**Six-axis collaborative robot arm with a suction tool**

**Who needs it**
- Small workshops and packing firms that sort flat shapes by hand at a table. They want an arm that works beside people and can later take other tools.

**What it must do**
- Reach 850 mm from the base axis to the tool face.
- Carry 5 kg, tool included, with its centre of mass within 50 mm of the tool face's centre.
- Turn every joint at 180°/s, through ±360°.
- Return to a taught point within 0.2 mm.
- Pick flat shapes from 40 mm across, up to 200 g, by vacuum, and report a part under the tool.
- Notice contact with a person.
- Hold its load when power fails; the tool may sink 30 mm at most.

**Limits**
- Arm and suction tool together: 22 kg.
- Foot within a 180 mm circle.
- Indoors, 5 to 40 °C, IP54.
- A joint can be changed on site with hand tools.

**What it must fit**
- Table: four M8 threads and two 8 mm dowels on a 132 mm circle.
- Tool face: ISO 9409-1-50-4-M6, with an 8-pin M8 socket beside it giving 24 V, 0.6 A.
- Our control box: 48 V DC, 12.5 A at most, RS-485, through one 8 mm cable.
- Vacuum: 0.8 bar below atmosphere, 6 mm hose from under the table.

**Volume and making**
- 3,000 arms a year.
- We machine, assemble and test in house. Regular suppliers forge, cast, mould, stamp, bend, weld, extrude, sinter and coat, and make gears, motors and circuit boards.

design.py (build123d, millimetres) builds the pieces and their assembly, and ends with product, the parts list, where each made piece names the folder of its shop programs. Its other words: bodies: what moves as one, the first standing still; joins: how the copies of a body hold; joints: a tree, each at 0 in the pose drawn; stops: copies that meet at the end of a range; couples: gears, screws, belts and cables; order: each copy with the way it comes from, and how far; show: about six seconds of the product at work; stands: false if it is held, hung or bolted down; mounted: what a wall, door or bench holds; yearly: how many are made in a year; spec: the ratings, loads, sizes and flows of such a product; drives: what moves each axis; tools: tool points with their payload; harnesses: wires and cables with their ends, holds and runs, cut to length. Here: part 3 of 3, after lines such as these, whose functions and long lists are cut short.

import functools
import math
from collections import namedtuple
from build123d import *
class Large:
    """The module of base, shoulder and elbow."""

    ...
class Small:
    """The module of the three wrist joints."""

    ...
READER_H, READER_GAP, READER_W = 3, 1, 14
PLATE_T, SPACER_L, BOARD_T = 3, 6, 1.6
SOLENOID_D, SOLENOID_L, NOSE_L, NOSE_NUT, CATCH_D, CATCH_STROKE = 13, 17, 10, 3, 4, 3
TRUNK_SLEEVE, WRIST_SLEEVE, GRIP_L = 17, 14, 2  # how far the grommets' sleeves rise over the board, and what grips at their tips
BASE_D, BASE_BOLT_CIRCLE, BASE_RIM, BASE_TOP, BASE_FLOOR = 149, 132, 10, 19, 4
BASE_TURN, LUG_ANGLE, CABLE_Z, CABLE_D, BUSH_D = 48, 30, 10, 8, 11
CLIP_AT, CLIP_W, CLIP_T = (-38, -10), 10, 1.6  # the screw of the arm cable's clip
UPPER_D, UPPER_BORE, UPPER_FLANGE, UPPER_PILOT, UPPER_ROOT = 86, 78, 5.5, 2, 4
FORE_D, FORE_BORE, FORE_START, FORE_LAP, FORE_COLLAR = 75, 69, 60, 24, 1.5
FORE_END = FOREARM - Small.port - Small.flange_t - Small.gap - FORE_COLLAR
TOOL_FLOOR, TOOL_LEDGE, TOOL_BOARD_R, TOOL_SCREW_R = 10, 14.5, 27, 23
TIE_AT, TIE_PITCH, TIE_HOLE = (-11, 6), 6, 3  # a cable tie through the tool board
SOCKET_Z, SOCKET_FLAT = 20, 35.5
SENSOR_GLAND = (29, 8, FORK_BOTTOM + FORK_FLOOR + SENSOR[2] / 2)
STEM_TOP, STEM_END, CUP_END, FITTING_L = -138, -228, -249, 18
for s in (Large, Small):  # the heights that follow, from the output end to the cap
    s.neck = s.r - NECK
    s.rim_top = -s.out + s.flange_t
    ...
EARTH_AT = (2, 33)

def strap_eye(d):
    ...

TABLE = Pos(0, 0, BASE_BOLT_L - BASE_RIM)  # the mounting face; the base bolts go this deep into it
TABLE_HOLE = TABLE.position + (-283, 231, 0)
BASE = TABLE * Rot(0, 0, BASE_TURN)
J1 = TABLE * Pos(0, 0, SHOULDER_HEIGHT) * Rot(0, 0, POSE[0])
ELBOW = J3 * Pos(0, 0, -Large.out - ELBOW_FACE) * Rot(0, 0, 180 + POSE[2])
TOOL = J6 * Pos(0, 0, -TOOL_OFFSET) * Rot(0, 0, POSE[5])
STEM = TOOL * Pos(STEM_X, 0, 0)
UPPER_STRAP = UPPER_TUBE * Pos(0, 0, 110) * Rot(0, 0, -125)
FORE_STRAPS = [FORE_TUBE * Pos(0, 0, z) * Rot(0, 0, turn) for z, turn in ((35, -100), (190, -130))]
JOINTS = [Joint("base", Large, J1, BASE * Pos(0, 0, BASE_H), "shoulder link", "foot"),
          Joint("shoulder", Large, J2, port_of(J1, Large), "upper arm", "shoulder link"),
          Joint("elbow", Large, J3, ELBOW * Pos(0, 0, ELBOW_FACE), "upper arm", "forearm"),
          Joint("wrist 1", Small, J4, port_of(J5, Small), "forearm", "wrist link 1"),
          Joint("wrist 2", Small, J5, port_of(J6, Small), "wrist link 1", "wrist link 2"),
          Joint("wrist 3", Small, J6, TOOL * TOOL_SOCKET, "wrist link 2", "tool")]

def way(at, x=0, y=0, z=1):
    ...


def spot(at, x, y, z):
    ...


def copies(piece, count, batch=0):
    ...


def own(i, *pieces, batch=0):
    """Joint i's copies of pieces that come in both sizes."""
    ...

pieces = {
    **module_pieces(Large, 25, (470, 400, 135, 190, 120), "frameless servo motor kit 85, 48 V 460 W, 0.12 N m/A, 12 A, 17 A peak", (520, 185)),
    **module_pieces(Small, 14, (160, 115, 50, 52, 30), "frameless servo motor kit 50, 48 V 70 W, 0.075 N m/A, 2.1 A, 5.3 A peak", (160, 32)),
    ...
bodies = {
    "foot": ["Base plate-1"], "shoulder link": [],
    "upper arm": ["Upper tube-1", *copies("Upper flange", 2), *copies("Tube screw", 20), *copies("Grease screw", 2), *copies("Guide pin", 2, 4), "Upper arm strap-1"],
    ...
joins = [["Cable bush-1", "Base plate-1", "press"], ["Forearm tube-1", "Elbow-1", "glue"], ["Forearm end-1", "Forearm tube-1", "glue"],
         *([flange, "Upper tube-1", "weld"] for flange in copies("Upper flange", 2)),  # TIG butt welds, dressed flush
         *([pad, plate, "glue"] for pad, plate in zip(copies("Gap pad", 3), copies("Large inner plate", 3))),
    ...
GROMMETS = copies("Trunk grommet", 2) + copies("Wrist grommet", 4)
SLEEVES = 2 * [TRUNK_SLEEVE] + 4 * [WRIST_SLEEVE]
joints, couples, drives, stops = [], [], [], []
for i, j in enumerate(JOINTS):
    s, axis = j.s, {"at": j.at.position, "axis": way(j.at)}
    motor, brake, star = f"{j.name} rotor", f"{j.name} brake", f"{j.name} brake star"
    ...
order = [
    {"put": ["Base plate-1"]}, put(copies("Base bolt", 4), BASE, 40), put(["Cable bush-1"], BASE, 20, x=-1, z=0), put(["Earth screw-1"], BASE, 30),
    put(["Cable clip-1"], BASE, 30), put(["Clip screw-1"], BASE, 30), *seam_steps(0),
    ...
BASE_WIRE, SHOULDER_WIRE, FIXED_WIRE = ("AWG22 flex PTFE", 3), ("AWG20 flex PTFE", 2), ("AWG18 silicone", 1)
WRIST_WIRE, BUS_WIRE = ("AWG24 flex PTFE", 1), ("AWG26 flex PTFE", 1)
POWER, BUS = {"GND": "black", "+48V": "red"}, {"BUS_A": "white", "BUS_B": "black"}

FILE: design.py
ENCODER = {"+3V3": "red", "GND": "black", "ENC_A": "yellow", "ENC_B": "blue", "ENC_Z": "green"}
TOOL_NETS = {"AI2": "white", "AI3": "brown", "DI1": "green", "DI0": "yellow", "+24V": "grey", "DO1": "pink", "DO0": "blue", "GND": "red"}


def socket(i, ref):
    return {"board": own(i, "drive board")[0], "ref": ref}


def lead(copy, at, point, out, row):
    return {"on": copy, "by": "lead", "at": spot(at, *point), "out": way(at, *out), "row": way(at, *row)}


def led(at, *points):
    return [spot(at, *p) for p in points]


def loom(name, after, first, last, length, points, nets, size, amps):
    """Wires from pin to pin between two ends."""
    return {"name": name, "after": after, "ends": {"a": first, "b": last}, "runs": [["a", length, *points, "b"]],
            "wires": [[net, f"a.{k}", f"b.{k}", f"{size} {colour}", amps] for k, (net, colour) in enumerate(nets.items(), 1)]}


def module_looms(i):
    j = JOINTS[i]
    s, at, after = j.s, j.at, own(i, "drive board")[0]
    motor_l, encoder_l, *phase = (96, 63, "AWG18 silicone", 12) if s is Large else (82, 47, "AWG22 silicone", 2.1)
    motor, reader, gap = at * Rot(0, 0, s.flat_at), at * Rot(0, 0, -s.flat_at), s.flat_r + 4.5
    turns, eye, top = s.stack[1] + s.turns - 1.5, s.plate - READER_H / 2, s.plate + PLATE_T + SOLENOID_L - 2
    phases = [(gap, -5, turns + 10), (gap, -14, s.board + 3), (gap - 8, -19, s.board + 11), (gap - 18, -12, s.board + 8)] if s is Large else [
        (gap, 0, turns + 10), (gap, 0, s.board + 6), (gap - 10, -3, s.boss), (10, -11, s.board + 10)]
    return [
        loom(f"{j.name} motor", after, lead(*own(i, "stator"), motor, (s.stator_d / 2 - 2.2, 0, turns), (1, 0, 0), (0, 1, 0)), socket(i, "J5"), motor_l,
             led(motor, *phases), {"U": "red", "V": "white", "W": "black"}, *phase),
        loom(f"{j.name} encoder", after, lead(*own(i, "encoder reader"), reader, (s.reader_r + 2.5, 0, eye), (1, 0, 0), (0, 1, 0)), socket(i, "J7"), encoder_l,
             led(reader, (gap - 4, 0, eye), (gap - 1, 0, s.board), (gap - 5, 0, s.board + 12)), ENCODER, "AWG30", 0.03),
        loom(f"{j.name} brake", after, lead(f"Solenoid-{i + 1}", at, (s.catch_r, SOLENOID_D / 2, top), (0, 1, 0), (1, 0, 0)), socket(i, "J6"), 25,
             led(at, (s.catch_r - 2, 16, top + 3), (s.catch_r - 5, 14, top + 4)), {"ARMED": "red", "BRAKE": "black"}, "AWG30", 0.13)]


def by_tube(i, side):
    """A joint's two plugs, their branches to the tip of the grommet's sleeve, and the way on down the wire tube. The elbow's power leaves by its fused outlet."""
    j = JOINTS[i]
    s, tip = j.s, j.s.board + BOARD_T + SLEEVES[i]
    if s is Small:
        plug, power_l, bus_l, power_way = "J1", 34, 30, [(-4, -5, tip + 3), (-12, -17, s.board + 10)]
    elif j.name == "elbow":
        plug, power_l, bus_l, power_way = "J8", 32, 36, [(-12, -1, tip + 6)]
    else:
        plug, power_l, bus_l, power_way = "J1", 46, 36, [(0, -6, tip + 5), (-4, -15, s.board + 12)]
    ends = {f"{side} power": socket(i, plug), f"{side} bus": socket(i, "J3")}
    runs = [[f"{side} power", power_l, *led(j.at, *power_way[::-1]), side], [f"{side} bus", bus_l, spot(j.at, -8, 4 if s is Large else -2, tip + 3), side]]
    grip = {"by": GROMMETS[i], "at": spot(j.at, 0, 0, tip - GRIP_L / 2), "along": way(j.at), "after": GROMMETS[i]}
    return ends, {side: grip}, runs, led(j.at, (0, 0, 0), (0, 0, s.tube[0] - 2))


def by_port(i, side):
    """A joint's two plugs, their branches to a tie round the solenoid, and the way on past the flat and out of the port."""
    j = JOINTS[i]
    s, tie_x = j.s, j.s.catch_r + SOLENOID_D / 2 + 2
    power_l, bus_l, *power_way = (48, 40, (31, -24, s.board + 9), (tie_x, -10, s.boss + 1)) if s is Large else (28, 42, (tie_x - 1, -13, s.board + 10))
    ends = {f"{side} power": socket(i, "J2"), f"{side} bus": socket(i, "J4")}
    runs = [[f"{side} power", power_l, *led(j.at, *power_way), side], [f"{side} bus", bus_l, spot(j.at, s.catch_r - 1, -9, s.boss + 2), side]]
    tie = {"tie": f"Solenoid-{i + 1}", "at": spot(j.at, tie_x, -2.5, s.board + 7), "along": way(j.at)}
    return ends, {side: tie}, runs, led(j.at, (s.flat_r + 3.5, -2, s.plate), (s.flat_r + 5, -1, 10), (s.port - 8, 0, 0))[:3 if i else 2]


def later(after, ends, holds, *rest):
    """The side of a harness that is threaded and plugged while its joint is brought on."""
    return *({name: {"after": after, **item} for name, item in items.items()} for items in (ends, holds)), *rest


def feed(wire, amps, first, last, plus="+48V"):
    """Both poles and the bus pair between two lists of pins."""
    kinds = [*((wire, colour, amps) for colour in POWER.values()), *((BUS_WIRE, colour, 0.06) for colour in BUS.values())]
    return [[net, a, b, f"{size} {colour}", round(load / count, 2)]
            for net, a, b, ((size, count), colour, load) in zip(("GND", plus, *BUS), first, last, kinds) for _ in range(count)]


def pins(side):
    return [f"{side} {plug}.{k}" for plug in ("power", "bus") for k in (1, 2)]


def hop(i, leaves, enters, length, wire, amps, between=(), plus="+48V", **cover):
    """From joint i's board to the next. It is laid into joint i on the bench, and its tail is led through each further piece before that is screwed on."""
    name = JOINTS[i + 1].name
    (ends, holds, runs, out), (next_ends, next_holds, next_runs, back) = leaves(i, "near"), later(f"@{name}", *enters(i + 1, "far"))
    return {"name": f"{name} feed", "after": own(i, "drive board")[0], "ends": ends | next_ends, "holds": holds | next_holds,
            "wires": feed(wire, amps, pins("near"), pins("far"), plus), "runs": [*runs, *next_runs, {"via": ["near", length, *out, *between, *back[::-1], "far"], **cover}]}


# The wires that twist run out in wide loops: in the base plate, in the base joint's port and over the tool board.
BASE_LOOP = [(-2, 8, 10), (6, 21, 8), (24, 22, 8), (36, 3, 8), (30, -22, 8), (8, -34, 8), (-10, -24, 8), (-15, -7, 9)]
SHOULDER_LOOP = [(50, 3, -9), (49, 20, -11), (48, 33, 3), (50, 27, 22), (53, 11, 23), (56, 0, 12)]
TOOL_LOOP = [(-4, -8, 22), (6, -15, 23), (18, -6, 23), (18, 12, 23), (4, 21, 22), (-8, 17, 20)]
# At the jacket's end and past the grommet, an insulated crimp for each pole joins its three thin wires to one thick one.
base_ends, base_holds, (_, base_bus_run), base_way = later("@base", *by_tube(0, "joint"))
arm_cable = {
    "name": "Arm cable", "after": "Earth screw-1",
    "ends": {"box": {"by": "open", "at": TABLE_HOLE + (8, -14, 4), "out": (0.45, -0.9, 0)},
             "jacket": {"by": "strip", "at": spot(BASE, CLIP_AT[0] + CLIP_W, 0, CABLE_Z), "along": way(BASE, 1, 0, 0)},
             "earth": {"on": "Earth screw-1", "by": "ring M3", "at": spot(BASE, *EARTH_AT, BASE_FLOOR), "out": way(BASE, -0.5, -0.87, 0), "row": (0, 0, 1)},
             "splice": {"by": "splice", "at": spot(J1, 0, -19, Large.boss + 3), "along": way(J1, 0, -1, 0), "body": "shoulder link", "after": "@base"}, **base_ends},
    "holds": {"bush": {"by": "Cable bush-1", "at": spot(BASE, 6 - BASE_D / 2, 0, CABLE_Z), "along": way(BASE, 1, 0, 0)},
              "clip": {"by": "Cable clip-1", "at": spot(BASE, CLIP_AT[0], 0, CABLE_Z), "along": way(BASE, 1, 0, 0), "after": "Clip screw-1"}, **base_holds},
    "runs": [["box", 400, *led(TABLE, (-200, 95, 10), (-150, 0, 22), (-115, -58, 24), (-80, -74, 15)), "bush", 30.5, "clip", CLIP_W, "jacket"], ["jacket", 36, "earth"],
             ["joint", 305, *base_way, *led(BASE, *BASE_LOOP), "jacket"], base_bus_run,
             ["joint", 26, spot(J1, 0, -7, Large.boss + 5), "splice", 44, *led(J1, (-2, -26, Large.board + 15), (-6, -18, Large.board + 8)), "joint power"]],
    "cables": [{"kind": "grey 3x1.5 + 2x0.14 screened robot cable", "d": CABLE_D, "from": "box", "to": "jacket",
                "cores": [["GND", "1", "1", "black 1.5 mm2", 12.5], ["+48V", "2", "2", "red 1.5 mm2", 12.5], ["BUS_A", "3", "3", "white AWG26", 0.06],
                          ["BUS_B", "4", "4", "black AWG26", 0.06], ["PE", "5", "5", "green-yellow 1.5 mm2", 0]]}],
    "wires": [*feed(BASE_WIRE, 12.5, [f"jacket.{k}" for k in range(1, 5)], ["splice.1", "splice.2", *pins("joint")[2:]]),
              *feed(FIXED_WIRE, 12.5, ["splice.1", "splice.2"], pins("joint")), ["PE", "jacket.5", "earth.1", f"{FIXED_WIRE[0]} green-yellow"]]}
tool_ends, tool_holds, tool_runs, tool_way = later("@tool flange", *by_tube(5, "joint"))
tool_feed = {"name": "tool feed", "after": "Tool board-1", "ends": {"tool": {"board": "Tool board-1", "ref": "J1"}, **tool_ends},
             "holds": {"tie": {"tie": "Tool board-1", "at": spot(TOOL, *TIE_AT, TOOL_LEDGE + BOARD_T + 1.8), "along": way(TOOL, 0, 1, 0)}, **tool_holds},
             "runs": [["joint", 215, *tool_way, *led(TOOL, *TOOL_LOOP), "tie", 11, "tool"], *tool_runs],
             "wires": feed(WRIST_WIRE, 0.4, pins("joint"), [f"tool.{k}" for k in range(1, 5)])}

# Where the fitter leads sleeve, hose and sensor lead. They have slack for every axis' two turns, so their loops are larger than a sorting cell's
# The sleeve is given a turn at the table's hole, so that its slack stands up there and the rest lies close behind the base, clear of the table
BASE_SLACK = [(-235, 240, 70), (-170, 245, 95), (-110, 235, 130), (-110, 220, 190), (-160, 212, 205), (-190, 200, 150), (-160, 185, 95), (-70, 170, 70), (40, 160, 60), (140, 130, 70), (185, 75, 130), (183, 50, 212)]
ELBOW_SLACK = [(140, 62, 340), (75, 58, 400), (40, 80, 450), (10, 160, 475), (-15, 215, 525), (-5, 165, 570), (10, 80, 572), (20, 0, 570)]
HOSE_WAY = [(45, -300, 650), (30, -370, 672), (20, -412, 654), (20, -442, 611), (23, -457, 560), (33, -475, 501), (60, -495, 435), (105, -508, 398),
            (150, -494, 382), (190, -478, 398), (205, -470, 445), (188, -478, 485), (153, -492, 492), (120, -492, 470)]
HOSE_COIL = [(125, -500, 395), (150, -499, 386), (178, -490, 402), (192, -486, 435), (184, -497, 460), (170, -510, 448)]
LEAD_WAY = [(52, -300, 648), (42, -370, 670), (38, -412, 650), (39, -432, 603), (43, -445, 552), (55, -465, 485), (75, -500, 440), (108, -512, 408),
            (150, -497, 388), (195, -475, 395), (218, -462, 445), (200, -465, 500), (158, -475, 510), (127, -482, 475)]
STRAPS = zip(["Upper arm strap-1", *copies("Forearm strap", 2)], [UPPER_STRAP, *FORE_STRAPS], (UPPER_D, FORE_D, FORE_D))
dress = {
    "name": "Tool supply",
    "ends": {"box": {"by": "open", "at": TABLE_HOLE + (17, -6, 10), "out": (0.35, 0.2, 0.9)},
             "cup": {"on": "Hose fitting-1", "by": "fitting", "at": spot(STEM, 0, 0, STEM_TOP + FITTING_L + 2), "out": way(STEM)},
             "sensor": lead("Part sensor-1", TOOL, SENSOR_GLAND, (1, 0, 0), (0, 1, 0))},
    "holds": {**{f"strap {k}": {"by": copy, "at": spot(at, strap_eye(d), 0, 0), "along": way(at)} for k, (copy, at, d) in enumerate(STRAPS, 1)},
              "hose tie": {"tie": "Tool extension-1", "at": spot(TABLE, 113.5, -489.3, 424), "along": (0, 0, -1)},
              "lead tie": {"tie": "Tool extension-1", "at": spot(TABLE, 123, -481, 430), "along": (0, 0, -1)}},
    "runs": [{"via": ["box", 1140, *led(TABLE, *BASE_SLACK), "strap 1", 750, *led(TABLE, *ELBOW_SLACK), "strap 2", 162, spot(TABLE, 55, -155, 606), "strap 3"],
              "cover": "conduit 13"},
             ["strap 3", 790, *led(TABLE, *HOSE_WAY), "hose tie", 240, *led(TABLE, *HOSE_COIL), "cup"],
             ["strap 3", 900, *led(TABLE, *LEAD_WAY), "lead tie", 115, *led(TABLE, (135, -478, 390), (156, -478, 362)), "sensor"]],
    "cables": [{"kind": "blue PU hose 6x4", "d": 6, "from": "box", "to": "cup"},
               {"kind": "3x0.14 robot cable", "d": 3.5, "from": "box", "to": "sensor",
                "cores": [["+24V", "1", "1", "brown", 0.03], ["0V", "3", "3", "blue", 0.03], ["PART", "4", "4", "black", 0.01]]}]}
harnesses = [
    dress, arm_cable, *(h for i in range(6) for h in module_looms(i)),
    hop(0, by_port, by_tube, 294, SHOULDER_WIRE, 12.5, led(J1, *SHOULDER_LOOP)), hop(1, by_port, by_port, 442, FIXED_WIRE, 9.5, cover="twisted"),
    hop(2, by_tube, by_port, 569, WRIST_WIRE, 4.8, led(ELBOW, (12, 0, 22), (FORE_START, 0, 0), (FORE_END, 0, 0)), plus="FUSED>+48V"),
    hop(3, by_tube, by_port, 160, WRIST_WIRE, 3.3), hop(4, by_tube, by_port, 160, WRIST_WIRE, 1.9), tool_feed,
    loom("Tool socket leads", "Tool socket-1", lead("Tool socket-1", TOOL, (SOCKET_FLAT - 8, 0, SOCKET_Z), (-1, 0, 0), (0, 1, 0)), {"board": "Tool board-1", "ref": "J2"},
         15, [], TOOL_NETS, "AWG30", 0.6),
]


def move(seconds, base, shoulder, elbow, lean, turn):
    """Wrist 1 undoes shoulder and elbow, so that the tool hangs plumb unless wrist 2 leans it."""
    return {"move": {"base": base, "shoulder": shoulder, "elbow": elbow, "wrist 1": shoulder + elbow, "wrist 2": lean, "wrist 3": turn}, "seconds": seconds}


product = {
    "name": "Six-axis collaborative robot arm with suction tool",
    "yearly": 3000,
    "pieces": pieces, "bodies": bodies, "joins": joins, "joints": joints, "stops": stops, "couples": couples, "drives": drives, "order": order, "harnesses": harnesses,
    "tools": [{"on": "Tool flange-1", "at": TOOL.position, "payload_kg": 5}],
    "stands": False, "mounted": ["Base plate-1", *copies("Base bolt", 4)],
    "show": [move(1.2, -50, 5.3, 21.1, 0, 0), move(0.6, -50, 10, 32.3, 0, 0), move(0.6, -50, 5.3, 21.1, 0, 0), move(1.3, 10, -12, 12, 40, 190),
             move(1.3, 70, 16, 8.3, 0, 360), move(0.6, 70, 19.9, 19.3, 0, 360), move(0.6, 70, 16, 8.3, 0, 360), move(2.2, 0, 0, 0, 0, 0)],
    "spec": {"grams": 18400 + 950,  # the arm with all its cable, and an estimate for the suction tool
             "volts": 48, "watts": 200, "ip": 54, "mates": [["Base plate-1", "PCD 132"], ["Tool flange-1", "PCD 50"]],
             "flows": [{"of": "air", "bar": 0.8, "in": spot(STEM, 0, 0, STEM_END - 9), "out": spot(STEM, 0, 0, STEM_TOP + FITTING_L), "bore": 2}]},  # a vacuum, not a pressure
}
